**Kick-off memo: plug-in current transformer for sub-metering**

Panel builders who meter single feeders in low-voltage switchboards need a small measuring transformer that slides over a busbar or cable and feeds a 1 A meter. They fit it with the conductor dead and free at one end. We plan 50,000 a year at a middle price.

**Measuring**
- 75/1 A, 2.5 VA, class 1, FS5, 50 and 60 Hz, to IEC 61869-2.
- Highest voltage 720 V; test voltage 3 kV.
- Survives 4.5 kA for one second.

**Conductor and space**
- Bars of 30 × 10, 25 × 12 and 20 × 20 mm, flat or upright, with at least 0.5 mm of play; round cable of 12 to 25 mm.
- Phases sit at 70 mm centres, so at most 70 mm wide. At most 90 mm high and 60 mm along the bar, everything included.
- At most 350 g, since the conductor carries it.
- It is fixed with hand tools and must not slide when somebody pulls a meter wire with 60 N.
- It must also take our existing steel feet: tongues 15 × 1 mm, 7 mm long, at 40 mm centres, underside 3.3 mm above the base, on both faces.

**Meter wires**
- 0.5 to 4 mm², solid or flexible, without ferrules.
- Pull-out to IEC 60999-1: 20, 40, 50 and 60 N on 0.5, 1.5, 2.5 and 4 mm².
- Connected with a 3.5 × 0.5 mm screwdriver, from the face or from above, with no more than 40 N on the blade. No retightening in service.
- The fitter must be able to short the output before taking the meter's wires off.

**Environment**
- Panel air up to 50 °C; finger-safe to IP20; housing and terminal plastics to UL 94 V-0.

Processes and suppliers are open.

## Design

## What 75 ampere-turns allow

The conductor is the only primary turn, so there are 75 ampere-turns to work with. Class 1 allows an error of one per cent, so the core may use very few of them. That decides the core.

The output drives 2.5 Ω of burden and about 0.3 Ω of winding: 2.8 V at 1 A. The other load cases are:

- a lasting clamp force on the conductor
- 60 N on a meter wire
- a screwdriver pushed hard into a terminal

## The core: closed ring, oriented steel

| Option | Ampere-turns (rms) used near 1 T | Result |
|---|---|---|
| Split core, two joints of 0.05 mm | 1.02 T / (√2 × µ0) × 0.1 mm = 57 | three quarters of the primary's 75 |
| Closed ring, ordinary electrical steel, about 100 A/m | 100 × 0.146 m = 15 | about 20% error |
| Closed ring, grain-oriented strip, about 10 A/m | 10 × 0.146 m = 1.5 | about 2%, mostly correctable |

The conductor is free at one end during fitting, so a closed ring costs the user nothing. I wind 74 turns instead of 75. This gives back 1/74 = 1.35% and leaves an error of roughly −0.6%.

The bore follows from the window. The corner of the 30 × 10 opening lies 16.1 mm from the axis. The insulating tunnel ends at 17.65, the taped coil begins at 18.45 and the steel begins at 20. With a 53 mm outside diameter and 27 mm length, the steel section is 6.5 × 27 × 0.95 = 167 mm². Flux is 2.8 / (4.44 × 50 × 74 × 167 mm²) = 1.02 T, and 1.23 T at 120% current. Half the length would run at 2.0 T, which is saturated.

The steel weighs 186 g, more than half of the 350 allowed, so I make the core no longer.

The 0.63 mm wire carries 1 / 0.31 = 3.2 A/mm². The turns need 74 × 0.7 = 52 mm of a 119 mm bore circumference, so one layer is enough.

## Fitting it round the bar

The window is the outlines of all the bars laid over each other, flat and upright, each 0.5 mm larger, plus a 26 mm circle. Its steps locate each bar. The 56 mm coil sets the 60 mm housing width. The terminals stand in the upper corners that a round coil leaves free.

The coil blocks any clamp in the middle plane, so clamping happens outside the faces. One screw alone would press 21.4 mm from the middle, while the bar's support ends about 13.5 mm from it. That is 180 N × 7.9 mm = 1.4 N·m, which cocks the transformer within its play. Two screws, one per face, balance.

Each 4 × 32 screw presses with 180 N. With a friction factor of 0.3 this takes 180 × 0.3 × 0.004 = 0.22 N·m above the thread's own drag, set on a torque screwdriver. The 0.5 N·m that a hand easily gives would press with roughly 400 N. The screw holder's root and the window's corners would then see estimated local peaks of 23 to 31 MPa, where polycarbonate bears about 14 for years: 400 × 14 / 31 ≈ 180 N. The holder offers 6.8 mm of thread: 180 / (π × 4 × 6.8) = 2.1 MPa in shear. A plastic cap with a 2 mm floor keeps the screw off the live bar. The cap travels from 15.3 mm above the window's centre to 5.7 mm below it. It therefore just clears an upright 30 mm bar and still reaches a 12 mm cable.

## Holding a bare flexible wire

| Option | Verdict |
|---|---|
| Screw terminal | relaxes as strands settle, so it needs retightening |
| Push-in leaf | fine strands fold before they lift the leaf |
| Cage spring, opened by a blade | takes solid and flexible wire, and follows it as it settles |

A spring loop stands on a copper bar. Its front leg has a window that hooks under the bar's end and pulls the wire up against serrations. The force closes through metal, so creep of the plastic cannot loosen it. The loop lies above the wire, so a pull on the wire draws the window tighter.

The clamp opens about 3 mm for 4 mm² flexible wire. Shut, the leg's tail covers the entry, so no wire can slip underneath. I estimate 22 N of clamping on 0.5 mm² and 42 N on 4 mm².

Each bar has a spring at both ends, one per face. The spare pair takes a shorting link while the meter is still connected. The link matters because an open secondary gives dangerous peaks.

## Closing the housing without a leak path

Snap fits would leave the tunnel's joint unsealed between the live bar and the winding. Instead the rear shell's collar overlaps the front shell's tunnel by 5.9 mm, and rim and tunnel are welded ultrasonically. At the lap's corners the wall is two layers of about 0.7 mm. A groove beside the window catches the weld flash.

The seam lies 7.5 mm behind the middle. The solder tags, in the middle, are therefore all in the front shell and can be reached from its open side.

## Pieces and processes at 50,000 a year

| Piece | Material | Process | What it asks of the shape |
|---|---|---|---|
| Front and rear shell | PC V0 | injection moulding | 1.6 mm walls, 0.5 to 1° draft, one slide from above for the screw bore |
| Terminal body (2) | PA6 V0 | injection moulding | chambers open to one side, thick places cored |
| Pressure cap (2) | PA6-GF30 V0 | injection moulding | no undercut |
| Core cap (2) | PA6 V0 | injection moulding | 0.6 mm walls |
| Current bar (2) | copper ETP, tinned | stamping | flat, one thickness |
| Cage spring (4) | stainless spring steel 301 | stamping, forming, tempering | bend radii of at least four thicknesses |
| Ring core | grain-oriented electrical steel | strip winding, stress-relief annealing | plain ring, no clamping strain |
| Winding, tape | enamelled copper, polyester film | ring winding | rounded edges, free bore |
| Pads, labels | foam, polyester film | die cutting | flat outlines |

Polycarbonate welds well. Polyamide stands the heat of soldering beside it better. The thread-forming clamp screws are bought.

## Order of assembly

1. Cap the core with elastic glue spots, then wind and tape it.
2. Hook two springs on each bar and press the set sideways into its body.
3. Put a pad and the coil in the front shell. The 1.5 mm pad has 1.0 mm of room, so it grips the coil.
4. Press the terminals into their ports and solder the leads, minding polarity.
5. Weld on the rear shell with its pad.
6. Drive in the screws and turn on the caps.
7. Test insulation, ratio and polarity, then label.

## Check against the brief

| Target | Verdict |
|---|---|
| Class 1 at 2.5 VA | to be tested; about −0.6% estimated at rated current and 50 Hz; 60 Hz is easier, at 0.85 T. Steel is less permeable at 5 and 20% current, so the errors there, and the phase displacement, have to be worked out first |
| FS5 | met by calculation: saturation at 2.0 / 1.02, about twice rated current |
| 720 V, 3 kV test | to be tested; terminal metal is over 17 mm from the conductor, but the clamp screw only about 7.5 mm along its cap's surface |
| 4.5 kA, 1 s | to be tested; there is no wound primary to burn, and saturation limits the output |
| Bars and cable | cable met: 26 mm round; bars not surely: 0.5 mm play at the narrowest place leaves nothing for moulding tolerance, which the window must add |
| 70 × 90 × 60 mm | met: 60.2 over the side label, 83 high with the screws backed off, 52 over the screw holders |
| 350 g | met: 270 g |
| No sliding at 60 N | met when new: 0.2 × 2 faces × 2 × 180 N = 144 N; to be tested after warm ageing |
| Existing feet | met: slots 15.5 wide and 1.4 high, with ribs closing to about 0.8 to wedge the tongue |
| Wire range | to be tested: about 3 mm opening, with little to spare on 4 mm² flexible wire |
| Pull-out | to be tested: 33, 45, 54 and 68 N estimated at friction 0.5; at 0.3 only half, which fails, so the serrations and the spring's edge must be reshaped to bite harder |
| 40 N on the blade | **missed**: up to about 75 N from the face and 105 N from above |
| No retightening | to be tested |
| Shorting the output | met: spare clamp on each pole |
| 50 °C air | to be tested for creep; self-heating is small, 0.4 W / (10 W/m²K × 0.017 m²) = 2.4 K, but the loaded conductor's heat has to be added |
| IP20 | **missed**: wire entries are 5.5 mm and bar ends lie 3 mm inside, but on an upright 30 mm bar a screw that has lost its cap stands 5 mm proud with a live head |
| V-0 | not shown: a grade is V-0 only from its listed thickness, which must cover 0.6 mm in the terminal bodies and 0.7 in the shells |
| Middle price | not costed |

The stiff spring is my trade: it buys pull-out force with blade force. Each spring needs a small lever that multiplies the blade's force by more than 105 / 40 = 2.6; its friction, stroke and room have to be worked out, and the terminal body may grow taller. Fully open, it works at an estimated 1.6 GPa against a yield of 1.65. Stops limit its travel, but 3% is no margin on an estimate: the spring needs a larger loop with more preload, so that it keeps its force, and its fatigue worked out. A slim blade must be held level for the last millimetre, which the lever has to cure too.

At 180 N a screw, the clamp leaves the polycarbonate no margin at its highest estimated peak, and warm it bears less. The holder's root and the window's corners must be strengthened, and then it needs a warm creep test before tooling. A screw forced upward past its stop also backs out of its cap; driven down again bare, its head would be live. Screw and cap must give way to a single screw of glass-filled polyamide, no wider at its tip than at its thread, so that it still goes in from above; its diameter, its thread and the torque that again gives 180 N have to be worked out and may cost a wider holder. Its head must also slip at that torque, since a plain screwdriver easily overloads the holder.

For the buyer: the model that follows still has steel screws with loose caps and terminals without levers. It also lacks the other changes named above. All of them hold up its release, the screws first, because a live head can kill.

design.py (build123d, millimetres) builds the pieces and their assembly, and ends with product, the parts list, where each made piece names the folder of its shop programs. Its other words: bodies: what moves as one, the first standing still; joins: how the copies of a body hold; joints: a tree, each at 0 in the pose drawn; after: joints that move first; flexible: thin and springy; stops: copies that meet at the end of a range; order: each copy with the way it comes from, and how far; show: about six seconds of the product at work; stands: false if it is held, hung or bolted down; mounted: what a wall, door or bench holds; flexes: a piece that bends as the hinge; in_place: wound, tied or threaded where it sits; yearly: how many are made in a year; spec: the ratings, loads, sizes and flows of such a product; tools: tool points with their payload; harnesses: wires and cables with their ends, holds and runs, cut to length.

FILE: design.py
"""Plug-in current transformer, 75 A to 1 A, 2.5 VA, with screwless terminals."""
from build123d import *


# Shells
WIDTH, HEIGHT, SHOULDER, ARCH_R = 60, 80.9, 78.4, 50
FACE, SEAM = 16.5, 7.5  # from the middle plane; the seam lies behind it
WALL, OUTER_DRAFT, DRAFT = 1.6, 1, 0.5
CORNER_R, EDGE_R, BLEND_R, STEP_R = 1.5, 0.8, 5, 0.3
BEVEL_Z, BEVEL_RUN = 77.5, 2.7
AXIS_Z, DISC_R, DISC_TOP_R, DISC_H = 31.5, 29.2, 27.6, 1
BARS = [(30, 10), (25, 12), (20, 20), (12, 25), (10, 30)]  # CT window 30: busbars, flat and upright
BAR_PLAY, ROUND_D, FLARE, FLARE_ANGLE = 0.5, 26, 4, 9
WAIST, TUNNEL_WALL, LAP_PLAY = 13.4, 1, 0.15  # the tunnel's two parts meet at its waist
SPIGOT_R, COLLAR_R, LEAD_IN, LEAD_IN_ANGLE = 16.8, 17.65, 0.6, 15  # the lap's corners are cut back for the coil
LIP_L, LIP_H, LIP_PITCH, LIP_DRAFT = 8, 2, 36, 5
TRAP_W, TRAP_DEPTH = 0.3, 0.4  # takes the weld's flash beside the window
RIDGE_W, RIDGE_H, RIDGE_INSET, RIDGE_ANGLE = 0.5, 0.3, 0.7, 30  # energy director of the weld
COIL_ROOM_R, COIL_SEAT_R, WEB_T, WEB_Z, ROOT_R = 28.7, 28.5, 1.2, 61, 0.5
GROOVES = [8 + 0.85 * i + 0.016 * i * i for i in range(16)]  # from the axis; the ribs widen outward
GROOVE_SIDE = 0.5
SHIELD_Z, SHIELD_W, SHIELD_TOP_W, SHIELD_DEPTH = 65.2, 24.5, 31.5, 0.5
FIELD_X, FIELD_Z, FIELD_H, FIELD_DEPTH = 12, 61, 6.4, 0.25
PANELS = [(-14.1, 15.9, 8.4, 5.6), (15, 15.9, 11.4, 5.6), (0, 9.6, 19.4, 6.4)]  # x, z, width, height
CHANNEL_X, CHANNEL_W, CHANNEL_END = 16.2, 3.6, 14.3
SEAL_X, SEAL_Z, SEAL_D, SEAL_SINK = 16.7, 75.3, 1.4, 2.2
BED_DEPTH, BED_END = 0.6, 13.1
FOOT_PITCH, FOOT_W, FOOT_TOP, FOOT_BAR_Z, FOOT_BAR_H = 40, 15.5, 4.7, 2.4, 1.8
FOOT_DEPTH, FOOT_GAP, FOOT_RIB_W, FOOT_RIB_DRAFT = 7, 0.85, 1.2, 3  # two ribs wedge the 15 x 1 steel tongue of a foot
SEAT, BED_R = FACE + DISC_H - WALL, ARCH_R - BED_DEPTH

# Screw holders, screws and caps
SCREW_Y, HOLDER_R, HOLDER_W, HOLDER_TOP, HOLDER_EDGE_R, TAPER = 21.4, 4.6, 11, 75.5, 0.6, 0.2
NECK_TOP, NECK_FOOT, NECK_DEPTH = 55.6, 54.4, 0.6
FLANGE_ROOT, FLANGE_TIP, BORE_D = 51.5, 53, 6.8
FLANGE_R = 1  # under the flange's root
BORE_FLOOR, CAP_STOP, PILOT_D = 59.8, 52.8, 3.2  # the screw forms its own thread in holder and cap
BACKING_W, BACKING_T, RIB_X, RIB_T, RIB_H = 26, 0.8, 5, 1.4, 7  # behind each holder
HOLLOW_Z, HOLLOW_W, HOLLOW_H, HOLLOW_DEPTH = 67.5, 7.6, 12, 2  # coring between those ribs
SPINE_W, SPINE_T, HAUNCH_R, HAUNCH_H = 18, 0.7, 19.4, 1.6  # thicken the disc under the holder and round the tunnel
SCREW_D, SCREW_L, SCREW_Z, PITCH = 4, 32, 74.4, 1.8
HEAD_D, HEAD_H, HEAD_R = 5.4, 2.2, 0.8
SLOT_W, SLOT_DEPTH, CROSS = 0.8, 1.2, 3
CAP_D, CAP_H, CAP_MOUTH = 7.2, 6, 4.2
CAP_FLOOR = 2
CAP_Z = SCREW_Z - SCREW_L - CAP_FLOOR

# Terminal bodies; heights count from the top of the current bar
TERM_X, TERM_Z, TERM_W, TERM_PLAY, PORT_PLAY = 23.1, 63.7, 7, 0.3, 0.1
TERM_END, TERM_FOOT, TERM_SHOULDER, TERM_TOP = 18.5, -7.6, 11.6, 14.5
CREST_END, SHOULDER_END, BROW_Z, BROW_TOP, BROW_RUN = 12.1, 15.5, 9.4, 11.1, 1.6
CHIN_Z, CHIN_RUN, CHEEK_RUN, SCOOP_R, SCOOP_DEPTH = -4.8, 1, 0.3, 5, 0.6
NOTCH_Y, NOTCH_Z, NOTCH_R = 6.6, 14.9, 1.7
ENTRY_D, ENTRY_Z, TOOL_W, TOOL_Z = 5.5, -1.5, 4, 4.5  # for 4 mm2 wire to IEC 60999-1 and a 3.5 x 0.5 blade
SHAFT_MOUTH = 4.6
TOOL_GUIDE = [(17.7, 3.3, 6.3), (13.8, 3.8, 5.25)]  # holds the blade on the opening's axis: y, floor, roof
GUIDE_W, SHAFT_Y, SHAFT_W, SHAFT_Z = 3.8, 9.4, 2.2, 9.9  # the blade's throats
THROAT_D, ROOM_END, LEDGE_END, ROOM_PLAY, TERM_WALL = 3.2, 15.6, 11.2, 0.1, 0.7
ROOM_FLOOR, ROOM_ROOF, NOSE_ROOF = -7.8, 12, 7
CHAMBER = [(TERM_WALL / 2, -0.5), (LEDGE_END, -0.5), (9.6, ROOM_FLOOR), (11.8, ROOM_FLOOR), (14.9, -4.7), (ROOM_END, -4.7),
           (ROOM_END, TOOL_Z), (15, TOOL_Z), (12, NOSE_ROOF), (10.3, NOSE_ROOF), (10.3, 9.5), (7.7, 9.5), (5.4, ROOM_ROOF),
           (TERM_WALL / 2, ROOM_ROOF)]  # y, z round a spring; the floor follows the swing of its tail
POST_Y, POST_Z, POST_D = 9.2, 2.35, 3.2
STRUT_Y, STRUT_Z, STRUT_L, STRUT_W, STRUT_ANGLE = 4.3, 3.7, 6.5, 2.4, 35
DUCT_W, DUCT_Z, DUCT_TOP, WIRE_STOP = 3.3, -2.55, -0.8, 5.5  # takes 9 to 10 of stripped wire under the bar
CORING = [(0, -4.9, 9.2, 5.4), (7.1, -6.4, 3.2, 2.4), (14.2, 9.2, 4.4, 2.2)]  # +-y, z, length, height
CRUSH, CRUSH_R, CRUSH_L, CRUSH_Z = 0.1, 0.4, 1, 6.8  # ribs in the shells' ports grip each body
BAY_W, KEEL_END, KEEL_Z = TERM_W + 2 * TERM_PLAY, FACE - WALL - PORT_PLAY / 2, ROOM_FLOOR - TERM_WALL

# Current bars and cage springs
BAR_T, BAR_W, BAR_L, BAR_BODY_L, TONGUE_W, BAR_R = 1, 8, 31, 22, 2.9, 0.5
SERRATIONS, SERRATION_L, SERRATION_W, SERRATION_DEPTH = (12, 14), 1.4, 0.5, 0.2
TAG_W, TAG_END, TAG_HOLE_X, TAG_HOLE_D, TAG_PLAY = 4, 10.5, 8.5, 1.5, 1
SPRING_T, LOOP_Y, LOOP_R, NOSE_R = 0.6, 3.5, 2.4, 3.8
STEM_L, FALL_L, BACK_L, LEG_W, TAIL, EYE_W, EYE_H = 5.8, 1.3, 0.7, 5.6, 3.4, 3.2, 4.9
FALL, RISE, PRELOAD = 75, 5, 10  # degrees: the slopes behind the loop, and the free loop's extra
PIVOT_Y, PIVOT_Z, OPENING = 2.3, 5.5, 17  # the leg's swing to its stop
LOOP_MID, NOSE_MID, SOLE_L = LOOP_R + SPRING_T / 2, NOSE_R + SPRING_T / 2, BAR_L / 2 - LOOP_Y
BACK_END = Vector(LOOP_Y, LOOP_R + SPRING_T + STEM_L) + Vector(FALL_L, 2 * LOOP_MID).rotate(Axis.Z, -FALL) \
    + Vector(BACK_L, -LOOP_MID).rotate(Axis.Z, RISE)
NOSE = BACK_END + Vector(0, -NOSE_MID).rotate(Axis.Z, RISE)
LEG_L = NOSE.Y + BAR_T + TAIL
SPRING_BENDS = [(LOOP_R, 90, STEM_L), (LOOP_R, 90 + FALL, FALL_L), (LOOP_R, -FALL - RISE, BACK_L),
                (NOSE_R, 90 + RISE, LEG_L)]  # inside radius, angle, and the straight that follows
WEB_X = TERM_X - BAR_W / 2 - 2 * ROOM_PLAY

# Coil
CORE_ID, CORE_OD, CORE_W, WIRE_D = 40, 53, 27, 0.63
TURNS = 74  # one short of the ratio, which makes up for the core's loss
CORE_CAP_T, CORE_CAP_H, CORE_PLAY, WINDING_T, TAPE_T = 0.6, 2.5, 0.15, 0.7, 0.1
PAD_ID, PAD_OD, PAD_T, PAD_GAP = 40, 53, 1.5, SPINE_W + 2
LEAD_X, LEAD_GAP, LEAD_L = 3, 2.5, 22
CORE_R, TROUGH_W = (CORE_OD + CORE_ID) / 4, (CORE_OD - CORE_ID) / 2 + 2 * CORE_PLAY
WINDING_R = CORE_R + TROUGH_W / 2 + CORE_CAP_T + WINDING_T

# Labels
FILM_T, LABEL_R, RATING_W, RATING_L = 0.15, 1.5, 23, 25.5
TRACKING_W, TRACKING_L, TRACKING_Z = 14, 30, 42

UPRIGHT = (Align.CENTER, Align.MIN)


def front(distance):
    """A plane parallel to the face, so far in front of the middle."""
    return Plane.XZ.offset(distance)


def pair(x, z):
    """Two places, left and right of the middle."""
    return Locations((-x, z), (x, z))


def drafted(part, amount, angle=DRAFT, mode=Mode.ADD):
    """Extrudes the part's last sketch with draft; a positive angle narrows it on the way."""
    plane = part.pending_face_planes[0]
    for prism in extrude(amount=amount, dir=plane.z_dir, mode=Mode.PRIVATE).solids():
        sides = prism.faces().filter_by(plane, reverse=True)
        add(prism.draft(sides, plane, angle if amount > 0 else -angle), mode=mode)


def tunnel(wall, radius=DISC_R):
    """The octagon that lies round the window's steps, as far as the radius."""
    long, short = [(size + BAR_PLAY) / 2 - STEP_R for size in BARS[0]]
    with BuildSketch() as octagon:
        with Locations((0, AXIS_Z)):
            Rectangle(2 * long, 2 * long)
        chamfer(octagon.vertices(), long - short)
        offset(amount=STEP_R + wall)
        with Locations((0, AXIS_Z)):
            Circle(radius, mode=Mode.INTERSECT)
    return octagon.sketch


def holder_plan(inset):
    root, radius = HOLDER_W / 2 - inset, HOLDER_R - inset
    with BuildSketch() as plan:
        with BuildLine():
            Polyline((-radius, -SCREW_Y), (-root, -SEAT), (root, -SEAT), (radius, -SCREW_Y))
            CenterArc((0, -SCREW_Y), radius, 180, 180)
        make_face()
    return plan.sketch


def holder():
    """The boss of a clamp screw: barrel, neck and flange."""
    root, face, tip = -SEAT, -FACE - DISC_H, -SCREW_Y - HOLDER_R - 0.1
    with BuildPart() as boss:
        with BuildSketch(Plane.YZ) as profile:
            Polygon((root, NECK_TOP), (root, HOLDER_TOP), (tip, HOLDER_TOP - TAPER), (tip, NECK_TOP + TAPER), align=None)
            Polygon((face, FLANGE_ROOT), (face, FLANGE_ROOT - WALL), (root, FLANGE_ROOT - WALL), (root, NECK_FOOT),
                    (tip, NECK_FOOT - TAPER), (tip, FLANGE_TIP), align=None)
            fillet(profile.vertices().sort_by_distance((face, FLANGE_ROOT))[0], FLANGE_R)
        extrude(amount=HOLDER_W, both=True)
        extrude(holder_plan(0), HEIGHT, dir=(0, 0, 1), mode=Mode.INTERSECT)
        fillet(boss.faces().sort_by(Axis.Z)[-1].edges().sort_by(Axis.Y)[:-1], HOLDER_EDGE_R)
        with BuildSketch(Plane.XY.offset(FLANGE_TIP)):
            add(holder_plan(NECK_DEPTH))
        extrude(amount=BORE_FLOOR - FLANGE_TIP)
        with BuildSketch(Location((0, -SCREW_Y, CAP_STOP), (-DRAFT, 0, 0))), Locations((0, -HOLDER_R)):
            SlotCenterToCenter(2 * HOLDER_R, CAP_D + STEP_R, rotation=90)  # room for the raised cap
        extrude(amount=-CAP_H, mode=Mode.SUBTRACT)
    return boss.part


def grooves():
    """The gaps between the face's ribs, in the four corners beside the disc."""
    with BuildPart() as part:
        with BuildSketch(Plane.YZ):
            with Locations([(-FACE, AXIS_Z - d) for d in GROOVES] + [(-FACE, AXIS_Z + d) for d in GROOVES[1:-1]]):
                Rectangle(GROOVE_SIDE, GROOVE_SIDE, rotation=45)
        extrude(amount=WIDTH / 2, both=True)
        with BuildSketch(front(FACE)), Locations((0, AXIS_Z)):
            Circle(DISC_R)
        extrude(amount=DISC_H, both=True, mode=Mode.SUBTRACT)
    return part.part


def shell(seam, waist):
    """What both shells share. The face looks toward -y; the rim ends at y = seam, the tunnel at y = waist."""
    with BuildPart() as part:
        with BuildSketch(front(-seam)) as outline:
            with Locations((0, HEIGHT - ARCH_R)):
                Circle(ARCH_R)
            split(bisect_by=Plane.ZX.offset(SHOULDER))
            RectangleRounded(WIDTH, SHOULDER, CORNER_R, align=UPRIGHT)
            fillet(outline.vertices().filter_by(lambda v: abs(v.X) < TERM_X), BLEND_R)
        drafted(part, FACE + seam, OUTER_DRAFT)
        fillet(part.faces().sort_by(Axis.Y)[0].edges(), EDGE_R)
        with BuildSketch(Plane.YZ):  # bevel of the arch
            Polygon((-FACE, BEVEL_Z), (BEVEL_RUN - FACE, HEIGHT), (-FACE, HEIGHT), align=None)
        extrude(amount=WIDTH / 2, both=True, mode=Mode.SUBTRACT)

        # Face: shield, pole fields, and the disc with its panels
        with BuildSketch(front(FACE)):
            Polygon((-SHIELD_W / 2, SHIELD_Z), (SHIELD_W / 2, SHIELD_Z),
                    (SHIELD_TOP_W / 2, HEIGHT), (-SHIELD_TOP_W / 2, HEIGHT), align=None)
        extrude(amount=-SHIELD_DEPTH, mode=Mode.SUBTRACT)
        with BuildSketch(front(FACE)), pair(WIDTH / 2, FIELD_Z):
            SlotOverall(WIDTH - 2 * FIELD_X, FIELD_H)
        extrude(amount=-FIELD_DEPTH, mode=Mode.SUBTRACT)
        with BuildSketch(Plane.XY.offset(AXIS_Z)):
            Polygon((0, -FACE - DISC_H), (DISC_TOP_R, -FACE - DISC_H), (DISC_R, -FACE),
                    (DISC_R, WALL - FACE), (0, WALL - FACE), align=None)
        revolve(axis=Axis((0, 0, AXIS_Z), (0, 1, 0)))
        with BuildSketch(front(FACE + DISC_H)):
            for x, z, w, h in PANELS:
                with Locations((x, z)):
                    RectangleRounded(w, h, EDGE_R)
        extrude(amount=-FIELD_DEPTH, mode=Mode.SUBTRACT)

        # Inside: the room with a web that shuts each terminal's side, the foot pockets' walls, pad seat and tunnel
        with BuildSketch(front(-seam)) as room:
            with Locations((0, HEIGHT - ARCH_R)):
                Circle(BED_R - WALL)
            split(bisect_by=Plane.ZX.offset(SHOULDER - WALL))
            with Locations((0, WALL)):
                Rectangle(WIDTH - 2 * WALL, SHOULDER - 2 * WALL, align=UPRIGHT)
            with pair(CHANNEL_X, SEAL_Z + CHANNEL_W):
                SlotCenterToCenter(2 * CHANNEL_W, CHANNEL_W + 2 * WALL, rotation=90, mode=Mode.SUBTRACT)
            with pair(WEB_X, WEB_Z):
                Rectangle(2 * WEB_T, SHOULDER - WEB_Z, align=UPRIGHT, mode=Mode.SUBTRACT)
            fillet(room.vertices().filter_by(lambda v: abs(v.Y - SEAL_Z) > STEP_R), EDGE_R)
        drafted(part, FACE + seam - WALL, mode=Mode.SUBTRACT)
        fillet(part.faces(Select.LAST).sort_by(Axis.Y)[0].edges(), ROOT_R)
        with BuildSketch(front(-seam)), Locations((0, AXIS_Z)):
            Circle(COIL_ROOM_R)
        drafted(part, FACE + seam - WALL - EDGE_R, mode=Mode.SUBTRACT)
        with BuildSketch(front(FACE - WALL)):
            with pair(FOOT_PITCH / 2, WALL / 2):
                Rectangle(FOOT_W + 2 * WEB_T, FOOT_TOP + WALL / 2, align=UPRIGHT)
            with Locations((0, AXIS_Z)):
                Circle(COIL_SEAT_R, mode=Mode.SUBTRACT)
        drafted(part, -FOOT_DEPTH)
        for x, width, height in ((0, BACKING_W, BACKING_T), (RIB_X, RIB_T, RIB_H)):  # tie the holder to the roof, and centre the coil
            with BuildSketch(front(FACE - WALL)):
                with pair(x, AXIS_Z):
                    Rectangle(width, HEIGHT, align=UPRIGHT)
                with Locations((0, HEIGHT - ARCH_R)):
                    Circle(BED_R - WALL + ROOT_R, mode=Mode.INTERSECT)
                with Locations((0, AXIS_Z)):
                    Circle(COIL_SEAT_R, mode=Mode.SUBTRACT)
            drafted(part, -height)
        with BuildSketch(front(FACE - WALL)), Locations((0, AXIS_Z)):
            Circle(DISC_TOP_R)
        drafted(part, DISC_H, 45, Mode.SUBTRACT)
        with BuildSketch(front(SEAT)), Locations((0, AXIS_Z)):
            Rectangle(SPINE_W, DISC_R, align=UPRIGHT)
        drafted(part, -SPINE_T, 45)
        with BuildSketch(front(SEAT)), Locations((0, AXIS_Z)):
            Circle(HAUNCH_R)
        drafted(part, -HAUNCH_H, 45)
        with BuildSketch(front(-waist)):
            add(tunnel(TUNNEL_WALL))
        drafted(part, SEAT + waist, -DRAFT)

        # CT window for a 30 x 10 bar, with its flared mouth
        with BuildSketch(front(-waist)) as window, Locations((0, AXIS_Z)):
            for w, h in BARS:
                RectangleRounded(w + BAR_PLAY, h + BAR_PLAY, STEP_R)
            Circle(ROUND_D / 2)
        drafted(part, FACE + DISC_H + waist, -DRAFT, Mode.SUBTRACT)
        with BuildSketch(front(FACE + DISC_H - FLARE)):
            add(window.sketch_local)
        drafted(part, FLARE, -FLARE_ANGLE, Mode.SUBTRACT)

        # Pockets for the feet, each with a round-nosed bar across it
        with BuildSketch(front(FACE)):
            with pair(FOOT_PITCH / 2, 0):
                Rectangle(FOOT_W, 2 * FOOT_TOP)
            with Locations((0, FOOT_BAR_Z)):
                Rectangle(WIDTH, FOOT_BAR_H, mode=Mode.SUBTRACT)
        drafted(part, -FOOT_DEPTH, mode=Mode.SUBTRACT)
        noses = [e for e in part.edges().filter_by(Axis.X).filter_by_position(Axis.Y, -FACE - 0.01, -FACE + 0.01)
                 if abs(e.center().Z - FOOT_BAR_Z) < FOOT_BAR_H * 0.6]
        fillet(noses, EDGE_R)
        with BuildSketch(front(FACE - FOOT_DEPTH)), pair(FOOT_PITCH / 2, FOOT_TOP), GridLocations(2 * FOOT_W / 3, 0, 2, 1):
            Rectangle(FOOT_RIB_W, 2 * (FOOT_TOP - FOOT_BAR_Z - FOOT_GAP) - FOOT_BAR_H)
        drafted(part, FOOT_DEPTH - EDGE_R, FOOT_RIB_DRAFT)

        # Terminal bays, each with a port in the face and six crush ribs
        high, middle = TERM_SHOULDER - TERM_FOOT, (TERM_SHOULDER + TERM_FOOT) / 2
        with BuildSketch(front(-seam)), pair(TERM_X, TERM_Z + TERM_FOOT):
            Rectangle(2 * (TERM_X - WEB_X), ROOM_ROOF + TERM_PLAY - TERM_FOOT, align=UPRIGHT)
        drafted(part, CREST_END + seam, mode=Mode.SUBTRACT)
        with BuildSketch(front(FACE)), pair(TERM_X, TERM_Z + middle):
            RectangleRounded(TERM_W + 2 * PORT_PLAY, high + 2 * PORT_PLAY, STEP_R)
        drafted(part, LEDGE_END - FACE, -DRAFT, Mode.SUBTRACT)
        with BuildSketch(front(FACE - WALL)), pair(TERM_X, TERM_Z):
            with GridLocations(TERM_W + 2 * (CRUSH_R - CRUSH), 2 * CRUSH_Z, 2, 2):
                Circle(CRUSH_R)
            with Locations((0, middle)), GridLocations(0, high + 2 * (CRUSH_R - CRUSH), 1, 2):
                Circle(CRUSH_R)
        extrude(amount=CRUSH_L)

        # Top: terminal openings, channels, label bed and seal holes
        with BuildSketch(front(-seam)), pair(TERM_X, TERM_Z):
            Rectangle(BAY_W, HEIGHT - TERM_Z, align=UPRIGHT)
        drafted(part, CREST_END + TERM_PLAY + seam, mode=Mode.SUBTRACT)
        with BuildSketch(front(-seam)):
            with pair(CHANNEL_X, SEAL_Z + CHANNEL_W):
                SlotCenterToCenter(2 * CHANNEL_W, CHANNEL_W, rotation=90)
            with pair(CHANNEL_X - CHANNEL_W / 2, HEIGHT):  # bevel of the channel's inner edge
                RegularPolygon(HEIGHT - BEVEL_Z, 4)
        drafted(part, CHANNEL_END + seam, mode=Mode.SUBTRACT)
        with BuildSketch(front(-seam)):
            with Locations((0, SEAL_Z)):
                Rectangle(2 * CHANNEL_X, ARCH_R, align=UPRIGHT)
            with Locations((0, HEIGHT - ARCH_R)):
                Circle(BED_R, mode=Mode.SUBTRACT)
        extrude(amount=BED_END + seam, mode=Mode.SUBTRACT)
        with Locations(front(FACE)), pair(SEAL_X, SEAL_Z):
            CounterSinkHole(SEAL_D / 2, SEAL_SINK / 2, FACE - BED_END, 90)

        # Screw holder and ribs
        add(holder())
        with BuildSketch(Plane.XY.offset(HOLDER_TOP)), Locations((0, -SCREW_Y)):
            Circle(BORE_D / 2)
        drafted(part, BORE_FLOOR - HOLDER_TOP, OUTER_DRAFT, Mode.SUBTRACT)
        with Locations((0, -SCREW_Y, BORE_FLOOR)):
            CounterSinkHole(PILOT_D / 2, SCREW_D / 2, BORE_FLOOR - FLANGE_ROOT, 120)
        with BuildSketch(front(FACE - WALL - BACKING_T)), Locations((0, HOLLOW_Z)):
            RectangleRounded(HOLLOW_W, HOLLOW_H, EDGE_R)
        drafted(part, HOLLOW_DEPTH, mode=Mode.SUBTRACT)
        add(grooves(), mode=Mode.SUBTRACT)
    return part.part


def make_front_shell():
    with BuildPart() as cuts:  # slots in the webs for the solder tags, and the tunnel's spigot
        with BuildSketch(front(-SEAM)), pair(WEB_X, TERM_Z + TAG_PLAY):
            Rectangle(TAG_W, TERM_W, align=(Align.CENTER, Align.MAX))
        drafted(cuts, SEAM + TAG_W / 2 + TAG_PLAY)
        with BuildSketch(front(-WAIST)), Locations((0, AXIS_Z)):
            Circle(COLLAR_R)
            Circle(SPIGOT_R, mode=Mode.SUBTRACT)
        drafted(cuts, WAIST - SEAM + LEAD_IN)
    with BuildPart() as part:
        add(shell(SEAM, WAIST))
        add(cuts.part, mode=Mode.SUBTRACT)
    return part.part


def make_rear_shell():
    """Its collar overlaps the front shell's tunnel, and four lips locate the rim for welding"""
    with BuildPart() as joint:
        for length, angle in ((SEAT - SEAM - LEAD_IN, -DRAFT), (-LEAD_IN, LEAD_IN_ANGLE)):
            with BuildSketch(front(SEAM + LEAD_IN)):
                add(tunnel(2 * TUNNEL_WALL + LAP_PLAY, COLLAR_R))
                add(tunnel(TUNNEL_WALL + LAP_PLAY, SPIGOT_R + LAP_PLAY), mode=Mode.SUBTRACT)
            drafted(joint, length, angle)
        with BuildSketch(front(WAIST)):
            add(tunnel(1.5 * TUNNEL_WALL))
            add(tunnel(TUNNEL_WALL - 0.1), mode=Mode.SUBTRACT)
        extrude(amount=SEAT - WAIST)
        for length, angle, width in ((FACE - WALL - SEAM, -DRAFT, WALL), (-LIP_H, LIP_DRAFT, WEB_T - LAP_PLAY)):
            with BuildSketch(front(SEAM)), Locations((WIDTH / 2 - WALL - WEB_T, AXIS_Z)), GridLocations(0, LIP_PITCH, 1, 2):
                Rectangle(width, LIP_L, align=(Align.MIN, Align.CENTER))
                mirror(about=Plane.YZ)
            drafted(joint, length, angle)

        # Ridges on rim and tunnel, which melt into the front shell
        with BuildSketch(front(SEAM)):
            with Locations((0, SHOULDER / 2)):
                for inset, mode in ((RIDGE_INSET - RIDGE_W / 2, Mode.ADD), (RIDGE_INSET + RIDGE_W / 2, Mode.SUBTRACT)):
                    RectangleRounded(WIDTH - 2 * inset, SHOULDER - 2 * inset, CORNER_R - inset, mode=mode)
            split(bisect_by=Plane.ZX.offset(SHOULDER - WALL), keep=Keep.BOTTOM)
        drafted(joint, -RIDGE_H, RIDGE_ANGLE)
        with BuildSketch(front(WAIST)):
            add(tunnel(TRAP_W + RIDGE_W))
            add(tunnel(TRAP_W), mode=Mode.SUBTRACT)
        drafted(joint, -RIDGE_H, RIDGE_ANGLE)
    with BuildPart() as part:
        add([shell(-SEAM, -WAIST), joint.part])
        with BuildSketch(front(WAIST)):
            add(tunnel(TRAP_W))
        extrude(amount=TRAP_DEPTH, mode=Mode.SUBTRACT)
    return part.part


def terminal_rooms():
    """The two spring chambers, the bar's slot and the coring, all open toward +x"""
    side = Plane.YZ.offset(TERM_W / 2)
    with BuildPart() as part:
        with BuildSketch(side) as rooms:
            Polygon(*CHAMBER, align=None)
            with Locations((POST_Y, POST_Z)):  # overbend stop; pressed hard, it lands on the spring's sole
                Circle(POST_D / 2, mode=Mode.SUBTRACT)
            with Locations((STRUT_Y, STRUT_Z)):  # props the loop against a blade that is pushed home from the face
                SlotOverall(STRUT_L, STRUT_W, rotation=STRUT_ANGLE, mode=Mode.SUBTRACT)
            mirror(about=Plane.YZ)
            with Locations((0, -BAR_T / 2)):  # the slot's draft wedges the bar
                Rectangle(BAR_L, BAR_T)
            for y, z, length, height in CORING:
                with pair(y, z):
                    RectangleRounded(length, height, ROOT_R)
        drafted(part, -(TERM_W + LEG_W) / 2 - ROOM_PLAY)
        with BuildSketch(side):  # deeper for the bar and the springs' wide loops
            add(rooms.sketch_local)
            with Locations((0, -BAR_T)):
                Rectangle(2 * LEDGE_END, TERM_TOP, align=UPRIGHT, mode=Mode.INTERSECT)
        drafted(part, -(TERM_W + BAR_W) / 2 - ROOM_PLAY)
    return part.part


def make_terminal_body():
    side = TERM_W / 2
    with BuildPart() as openings:  # at each end a wire funnel and its duct, a scoop, bevelled cheeks and two ways for the blade
        for y, z, size in ((TERM_END, ENTRY_Z, ENTRY_D), (ROOM_END, -BAR_T - THROAT_D / 2, THROAT_D)):
            with BuildSketch(front(-y)), Locations((0, z)):
                Circle(size / 2)
        loft()
        with BuildSketch(front(-TERM_END)), Locations((0, DUCT_Z)):
            Circle(DUCT_W / 2)
            Rectangle(DUCT_W, DUCT_TOP - DUCT_Z, align=UPRIGHT)
        drafted(openings, TERM_END - WIRE_STOP)
        with Locations((0, TERM_END + SCOOP_R - SCOOP_DEPTH, CHIN_Z)):
            Sphere(SCOOP_R)
        with BuildSketch():
            Polygon((side, FACE), (side, TERM_END), (side - CHEEK_RUN, TERM_END), align=None)
            mirror(about=Plane.YZ)
        extrude(amount=TERM_TOP, both=True)
        with BuildSketch(front(-TERM_END)), Locations((0, TOOL_Z)):
            Rectangle(TOOL_W, TOOL_W)
        for (y, floor, roof), width in zip(TOOL_GUIDE, ((TOOL_W + GUIDE_W) / 2, GUIDE_W)):
            with BuildSketch(front(-y)), Locations((0, floor)):
                Rectangle(width, roof - floor, align=UPRIGHT)
        loft(ruled=True)
        with BuildSketch(Plane.XY.offset(NOSE_ROOF - STEP_R)), Locations((0, SHAFT_Y)):
            Rectangle(GUIDE_W, SHAFT_W)
        drafted(openings, TERM_TOP - NOSE_ROOF, -DRAFT)
        with BuildSketch(Plane.YZ):
            Polygon((SHAFT_MOUTH, TERM_TOP), (SHAFT_Y - SHAFT_W / 2, SHAFT_Z), (SHAFT_Y + SHAFT_W / 2, SHAFT_Z),
                    (LEDGE_END, TERM_SHOULDER), (FACE, TERM_SHOULDER), (FACE, TERM_TOP), align=None)
        extrude(amount=TOOL_W / 2, both=True)
    with BuildPart() as part:
        with BuildSketch(Plane.YZ.offset(side)):  # the keel lies between the shells' faces
            Polygon((0, KEEL_Z), (KEEL_END, KEEL_Z), (KEEL_END, TERM_FOOT), (TERM_END - CHIN_RUN, TERM_FOOT), (TERM_END, CHIN_Z),
                    (TERM_END, BROW_Z), (TERM_END - BROW_RUN, BROW_TOP), (SHOULDER_END, TERM_SHOULDER),
                    (CREST_END, TERM_SHOULDER), (CREST_END, TERM_TOP), (0, TERM_TOP), align=None)
            mirror(about=Plane.YZ)
            with pair(NOTCH_Y, NOTCH_Z):
                Circle(NOTCH_R, mode=Mode.SUBTRACT)
        drafted(part, -TERM_W)
        with BuildSketch(Plane.YZ.offset(-side)), Locations((0, (ROOM_ROOF - BAR_T) / 2)):  # bulge over the loops
            RectangleRounded(2 * (LEDGE_END + TERM_WALL), ROOM_ROOF + BAR_T + 2 * TERM_WALL, TERM_WALL)
        drafted(part, side - BAR_W / 2 - ROOM_PLAY - TERM_WALL)
        for hollow in (terminal_rooms(), openings.part, mirror(openings.part, Plane.XZ, mode=Mode.PRIVATE)):
            add(hollow, mode=Mode.SUBTRACT)
    return part.part


def bar_outline():
    """Corners of the current bar: a tongue at each end, the solder tag toward +x."""
    half = [(TAG_END, TAG_W / 2), (BAR_W / 2, TAG_W / 2), (BAR_W / 2, BAR_BODY_L / 2), (TONGUE_W / 2, BAR_BODY_L / 2),
            (TONGUE_W / 2, BAR_L / 2), (-TONGUE_W / 2, BAR_L / 2), (-TONGUE_W / 2, BAR_BODY_L / 2), (-BAR_W / 2, BAR_BODY_L / 2)]
    return half + [(x, -y) for x, y in reversed(half)]


def make_current_bar():
    """Serrations under its tongues key the wires."""
    with BuildPart() as part:
        with BuildSketch() as blank:
            Polygon(*bar_outline(), align=None)
            fillet(blank.vertices(), BAR_R)
            with Locations((TAG_HOLE_X, 0)):
                Circle(TAG_HOLE_D / 2, mode=Mode.SUBTRACT)
        extrude(amount=-BAR_T)
        with BuildSketch(Plane.XY.offset(-BAR_T)), Locations([(0, end * y) for y in SERRATIONS for end in (-1, 1)]):
            Rectangle(SERRATION_L, SERRATION_W)
        extrude(amount=SERRATION_DEPTH, mode=Mode.SUBTRACT)
    return part.part


def make_cage_spring():
    """Sole, tall loop, back, nose and clamping leg; the tongues of bar and sole pass through the leg's eye.

    Shut, its tail closes the wire entry. A blade on its back, or pushed in over its nose, opens the eye 3 under the bar.
    Let go, the eye's sharp edge pulls the wire against the bar: 14 N shut, 29 N on 1.5 mm2, 42 N on 4 mm2.
    The loop lies high above the wire, so a pull on the wire draws the eye tighter.
    """
    with BuildLine() as path:
        run = Line((BAR_BODY_L / 2, SPRING_T / 2), (LOOP_Y, SPRING_T / 2), mode=Mode.PRIVATE)
        for radius, angle, length in SPRING_BENDS:
            bend = JernArc(run @ 1, run % 1, radius + SPRING_T / 2, -angle)
            run = Line(bend @ 1, bend @ 1 + (bend % 1) * length)
    with BuildPart() as part:
        with BuildSketch(front(-LOOP_Y)):
            Rectangle(BAR_W, SPRING_T, align=UPRIGHT)
        sweep(path=Plane.YZ * path.wire())
        with BuildSketch(), pair(BAR_W / 2, BACK_END.X):
            RectangleRounded(BAR_W - LEG_W, SOLE_L, BAR_R, align=UPRIGHT)
        extrude(amount=ROOM_ROOF, both=True, mode=Mode.SUBTRACT)
        with BuildSketch(front(-ROOM_END)), Locations((0, -BAR_T)):
            Rectangle(EYE_W, EYE_H, align=UPRIGHT)
        extrude(amount=NOSE_R, mode=Mode.SUBTRACT)
        with BuildSketch():
            with Locations((0, LOOP_Y)):
                Rectangle(BAR_W, SOLE_L, align=UPRIGHT)
            with pair(BAR_W / 2, BAR_BODY_L / 2):
                RectangleRounded(BAR_W - TONGUE_W, SOLE_L, BAR_R, align=UPRIGHT, mode=Mode.SUBTRACT)
        extrude(amount=SPRING_T)
    return part.part


def core_section(over):
    """The core's section with a layer round it, in the plane of radius and axis."""
    with BuildSketch() as section, Locations((CORE_R, 0)):
        RectangleRounded(TROUGH_W + 2 * over, CORE_W + 2 * over, over)
    return section.sketch


def make_ring_core():
    with BuildPart() as part:
        Cylinder(CORE_OD / 2, CORE_W)
        Hole(CORE_ID / 2)
    return part.part


def make_core_cap():
    with BuildPart() as part:
        with BuildSketch(Plane.XZ):
            add(core_section(CORE_CAP_T))
            with Locations((CORE_R, 0)):
                Rectangle(TROUGH_W, CORE_W, mode=Mode.SUBTRACT)
            split(bisect_by=Plane.ZX.offset(CORE_W / 2 - CORE_CAP_H))
        revolve()
    return part.part


def layer(under, thickness):
    """A layer wound through the ring."""
    with BuildPart() as part:
        with BuildSketch(Plane.XZ):
            add(core_section(under + thickness))
            add(core_section(under), mode=Mode.SUBTRACT)
        revolve()
    return part.part


def make_winding():
    with BuildPart() as part:
        add(layer(CORE_CAP_T, WINDING_T))
        with Locations((0, WINDING_R, 0)):  # gap between its start and its finish
            Box(LEAD_GAP, 2 * LEAD_GAP, CORE_W / 2, mode=Mode.SUBTRACT)
    return part.part


def make_coil_tape():
    with BuildPart() as part:
        add(layer(CORE_CAP_T + WINDING_T, TAPE_T))
        with BuildSketch(front(-CORE_R)), pair(LEAD_X, 0):  # the leads come out between two laps
            Circle(LEAD_GAP / 2)
        extrude(amount=-TROUGH_W, mode=Mode.SUBTRACT)
    return part.part


def make_pad():
    with BuildPart() as part:
        with BuildSketch():
            Circle(PAD_OD / 2)
            Circle(PAD_ID / 2, mode=Mode.SUBTRACT)
            Rectangle(PAD_GAP, PAD_OD, align=UPRIGHT, mode=Mode.SUBTRACT)
        extrude(amount=PAD_T)
    return part.part


def make_clamp_screw():
    """Thread-forming screw for plastics with a flat tip; the cross recess in its cheese head has straight sides"""
    with BuildPart() as part:
        with BuildSketch(Plane.XZ) as half:
            Polygon((0, -SCREW_L), (SCREW_D / 2, -SCREW_L), (SCREW_D / 2, 0), (HEAD_D / 2, 0), (HEAD_D / 2, HEAD_H), (0, HEAD_H), align=None)
            fillet(half.vertices().group_by(Axis.X)[-1].sort_by(Axis.Y)[-1], HEAD_R)
        revolve()
        with Locations((0, 0, HEAD_H)):
            Box(2 * HEAD_D, SLOT_W, 2 * SLOT_DEPTH, mode=Mode.SUBTRACT)
            Box(SLOT_W, CROSS, 2 * SLOT_DEPTH, mode=Mode.SUBTRACT)
    return part.part


def make_pressure_cap():
    """Screwed on until the tip bears on its closed floor, which insulates the screw from the busbar."""
    with BuildPart() as part:
        with BuildSketch(Plane.XY.offset(CAP_H)):
            Circle(CAP_D / 2)
        drafted(part, -CAP_H)
        fillet(part.edges().sort_by(Axis.Z)[0], STEP_R)
        with Locations((0, 0, CAP_H)):
            CounterSinkHole(PILOT_D / 2, CAP_MOUTH / 2, CAP_H - CAP_FLOOR, 90)
    return part.part


def make_rating_label():
    with BuildPart() as part:
        with BuildSketch(Plane.XZ), Locations((0, -BED_R)):
            Circle(BED_R + FILM_T)
            Circle(BED_R, mode=Mode.SUBTRACT)
        extrude(amount=RATING_L, both=True)
        with BuildSketch():
            RectangleRounded(RATING_W, RATING_L, LABEL_R)
        extrude(amount=RATING_W, both=True, mode=Mode.INTERSECT)
    return part.part


def make_tracking_label():
    with BuildPart() as part:
        with BuildSketch():
            RectangleRounded(TRACKING_L, TRACKING_W, LABEL_R)
        extrude(amount=FILM_T)
    return part.part


if __name__ == "__main__":
    body, bar, spring = make_terminal_body(), make_current_bar(), make_cage_spring()
    core_cap, pad, screw, cap = make_core_cap(), make_pad(), make_clamp_screw(), make_pressure_cap()
    ends = [Rot(0, 0, 0), Rot(0, 0, 180)]
    terminals = [end * Pos(-TERM_X, 0, TERM_Z) for end in ends]
    coil = Location((0, 0, AXIS_Z), (90, 0, 0))
    assembly = Compound(children=[
        Location() * make_front_shell(),  # Front shell-1
        Rot(0, 0, 180) * make_rear_shell(),  # Rear shell-1
        coil * make_ring_core(),  # Ring core-1
        *[end * coil * core_cap for end in ends],  # Core cap
        coil * make_winding(),  # Winding-1
        coil * make_coil_tape(),  # Coil tape-1
        *[end * Location((0, -SEAT, AXIS_Z), (-90, 0, 180)) * pad for end in ends],  # Pad
        *[place * body for place in terminals],  # Terminal body
        *[place * bar for place in terminals],  # Current bar
        *[place * end * spring for place in terminals for end in ends],  # Cage spring
        *[end * Pos(0, -SCREW_Y, SCREW_Z) * screw for end in ends],  # Clamp screw
        *[end * Pos(0, -SCREW_Y, CAP_Z) * cap for end in ends],  # Pressure cap
        Pos(0, 0, HEIGHT - BED_DEPTH) * make_rating_label(),  # Rating label-1
        Location((-WIDTH / 2, SEAM, TRACKING_Z), (0, -90, 0)) * make_tracking_label(),  # Tracking label-1
    ])

SCREWS = [(1, "Front", -SCREW_Y), (2, "Rear", SCREW_Y)]
CAGES = [(1, -1, 1), (2, -1, -1), (3, 1, -1), (4, 1, 1)]  # copy, side in x, end in y
POLES = [(1, "k", -1), (2, "l", 1)]
RAISED, LOWERED = (CAP_Z + CAP_H - CAP_STOP) * 360 / PITCH, (SCREW_Z - BORE_FLOOR) * 360 / PITCH
ON_FLAT_BAR = (CAP_Z - AXIS_Z - (BARS[0][1] - BAR_PLAY) / 2) * 360 / PITCH
SCREW_THREAD = {"male": True, "d": SCREW_D, "pitch": -PITCH, "from": [0, 0, 0], "to": [0, 0, -SCREW_L]}
LEAD_Z = AXIS_Z + (WINDING_R ** 2 - LEAD_X ** 2) ** 0.5
GREY, RED, SILVER = "#deded9 plastic", "#ee3a24 plastic", "#c3c6cf plastic"

product = {
    "name": "Plug-in current transformer 75/1 A",
    "yearly": 50000,
    "pieces": {
        "Front shell": {"folder": "front_shell", "material": "PC V0", "finish": GREY},
        "Rear shell": {"folder": "rear_shell", "material": "PC V0", "finish": GREY},
        # High-permeability grade M85-23P to EN 10107
        "Ring core": {"folder": "ring_core", "material": "grain-oriented electrical steel", "finish": "steel"},
        "Core cap": {"folder": "core_cap", "material": "PA6 V0", "finish": "white plastic"},
        "Winding": {"folder": "winding", "material": "copper winding", "finish": "copper"},
        "Coil tape": {"folder": "coil_tape", "material": "insulation winding", "finish": "yellow plastic"},
        "Pad": {"folder": "pad", "material": "foam", "finish": "dark grey foam"},
        "Terminal body": {"folder": "terminal_body", "material": "PA6 V0", "finish": RED},
        "Current bar": {"folder": "current_bar", "material": "copper ETP", "finish": "tin"},
        # 1.4310 +C1700 to EN 10151, tempered after forming to a yield of 1650 MPa
        "Cage spring": {"folder": "cage_spring", "material": "stainless spring steel 301", "finish": "stainless steel", "flexible": True},
        "Clamp screw": {"bought": "thread-forming screw for plastics 4 x 32, cheese head with slot and cross, flat tip, zinc plated",
                        "material": "bolt steel 23MnB4", "finish": "zinc steel", "grams": 2.2, "threads": [SCREW_THREAD]},
        "Pressure cap": {"folder": "pressure_cap", "material": "PA6-GF30 V0", "finish": RED},
        "Rating label": {"folder": "rating_label", "material": "polyester film", "finish": SILVER},
        "Tracking label": {"folder": "tracking_label", "material": "polyester film", "finish": SILVER},
    },
    "bodies": {"housing": ["Front shell-1"],
               **{f"{side} screw": [f"Clamp screw-{n}", f"Pressure cap-{n}"] for n, side, _ in SCREWS},
               **{f"spring {n}": [f"Cage spring-{n}"] for n, _, _ in CAGES}},
    "joins": [
        ["Rear shell-1", "Front shell-1", "weld"],  # ultrasonic, at rim and tunnel; the ridges are drawn unmelted
        *[[f"Current bar-{n}", f"Terminal body-{n}", "press"] for n in (1, 2)],
        *[[f"Terminal body-{n}", f"{side} shell-1", "press"] for n in (1, 2) for _, side, _ in SCREWS],  # on the crush ribs
        *[[f"Pad-{n}", f"{side} shell-1", "glue"] for n, side, _ in SCREWS],
        *[[f"Core cap-{n}", "Ring core-1", "glue"] for n in (1, 2)],  # elastic spots, which don't strain the core
        *[["Winding-1", f"Core cap-{n}", "linked"] for n in (1, 2)],
        ["Coil tape-1", "Winding-1", "glue"],
        *[[f"{kind} label-1", f"{side} shell-1", "glue"] for kind in ("Rating", "Tracking") for _, side, _ in SCREWS],
    ],
    "joints": [{"name": f"{side} clamp", "type": "screw", "on": "housing", "moves": f"{side} screw", "at": [0, y, BORE_FLOOR],
                "axis": [0, 0, -1], "pitch": PITCH, "range": [RAISED, LOWERED]} for _, side, y in SCREWS]
    + [{"name": f"Wire clamp {n}", "type": "hinge", "on": "housing", "moves": f"spring {n}", "flexes": f"Cage spring-{n}",
        "at": [x * TERM_X, y * PIVOT_Y, TERM_Z + PIVOT_Z], "axis": [-y, 0, 0], "range": [0, OPENING]}
       for n, x, y in CAGES],
    # At its upper stop a cap stands clear of the window
    "stops": [{"joint": f"{side} clamp", "at": at, "between": [f"{piece}-{n}", f"{side} shell-1"]}
              for n, side, _ in SCREWS for at, piece in ((RAISED, "Pressure cap"), (LOWERED, "Clamp screw"))]
    + [{"joint": f"Wire clamp {n}", "at": OPENING, "between": [f"Cage spring-{n}", f"Terminal body-{(n + 1) // 2}"]} for n, _, _ in CAGES],
    "order": [  # the springs are squeezed as they go on, and the screws and caps are turned on
        {"group": "coil", "steps": [
            {"put": ["Ring core-1"]},
            {"put": ["Core cap-1"], "from": [0, -1, 0], "travel": 10},
            {"put": ["Core cap-2"], "from": [0, 1, 0], "travel": 10},
            {"put": ["Winding-1"], "in_place": "wound"},
            {"put": ["Coil tape-1"], "in_place": "wound"}]},
        *[{"group": f"terminal {pole}", "steps": [
            {"put": [f"Current bar-{n}"]},
            {"put": [f"Cage spring-{2 * n - 1}"], "from": [0, -way, 0], "travel": 15},
            {"put": [f"Cage spring-{2 * n}"], "from": [0, way, 0], "travel": 15},
            {"put": [f"Terminal body-{n}"], "from": [way, 0, 0], "travel": 15}]} for n, pole, way in POLES],
        {"group": "cover", "steps": [{"put": ["Rear shell-1"]}, {"put": ["Pad-2"], "from": [0, -1, 0], "travel": 20}]},
        {"put": ["Front shell-1"]},
        *[{"put": [what], "from": [0, 1, 0], "travel": 40} for what in ("Pad-1", "@coil", "@terminal k", "@terminal l", "@cover")],
        {"put": ["Clamp screw-1", "Clamp screw-2"], "from": [0, 0, 1], "travel": 40},
        {"put": ["Pressure cap-1", "Pressure cap-2"], "from": [0, 0, -1], "travel": 10},
        {"put": ["Rating label-1"], "from": [0, 0, 1], "travel": 10},
        {"put": ["Tracking label-1"], "from": [-1, 0, 0], "travel": 10},
    ],
    "harnesses": [{
        "name": f"Lead {pole}", "after": "@terminal l",
        "ends": {"coil": {"on": "Winding-1", "by": "lead", "at": [way * LEAD_X, 0, LEAD_Z], "out": [0, 0, 1]},
                 "tag": {"on": f"Current bar-{n}", "by": "solder", "at": [way * (TERM_X - TAG_HOLE_X), 0, TERM_Z], "out": [0, 0, 1]}},
        "runs": [["coil", LEAD_L, "tag"]],
        "wires": [[pole, "coil.1", "tag.1", f"AWG22 PTFE {'red' if n == 1 else 'blue'}", 1.2]]} for n, pole, way in POLES],
    "show": [{"move": {"Front clamp": RAISED, "Rear clamp": RAISED}, "seconds": 2},
             {"move": {"Front clamp": ON_FLAT_BAR}, "seconds": 2},
             {"move": {"Rear clamp": ON_FLAT_BAR}, "seconds": 2}],
    "stands": False, "mounted": ["Front shell-1"],  # in use the busbar carries it by its tunnel, though it can stand on its base
    "spec": {"size": [WIDTH, 52, HEIGHT], "grams": 270, "volts": 720, "amps": 75, "hz": 50, "ka": 4.5, "watts_lost": 0.4,
             "cooling": "AN", "ip": 20, "mates": [["Front shell-1", "CT window 30", [0, 0, AXIS_Z], [0, -1, 0]]],
             "loads": [{"on": f"Pressure cap-{n}", "newtons": 180, "way": [0, 0, 1]} for n in (1, 2)],  # screws at 0.22 Nm
             # Both clamps are slackened, and the dead busbar is unbolted
             "swap": {"pull": [0, -1, 0], "grip": "Front shell-1", "release": "Front clamp", "live": False, "tools": True}},
}
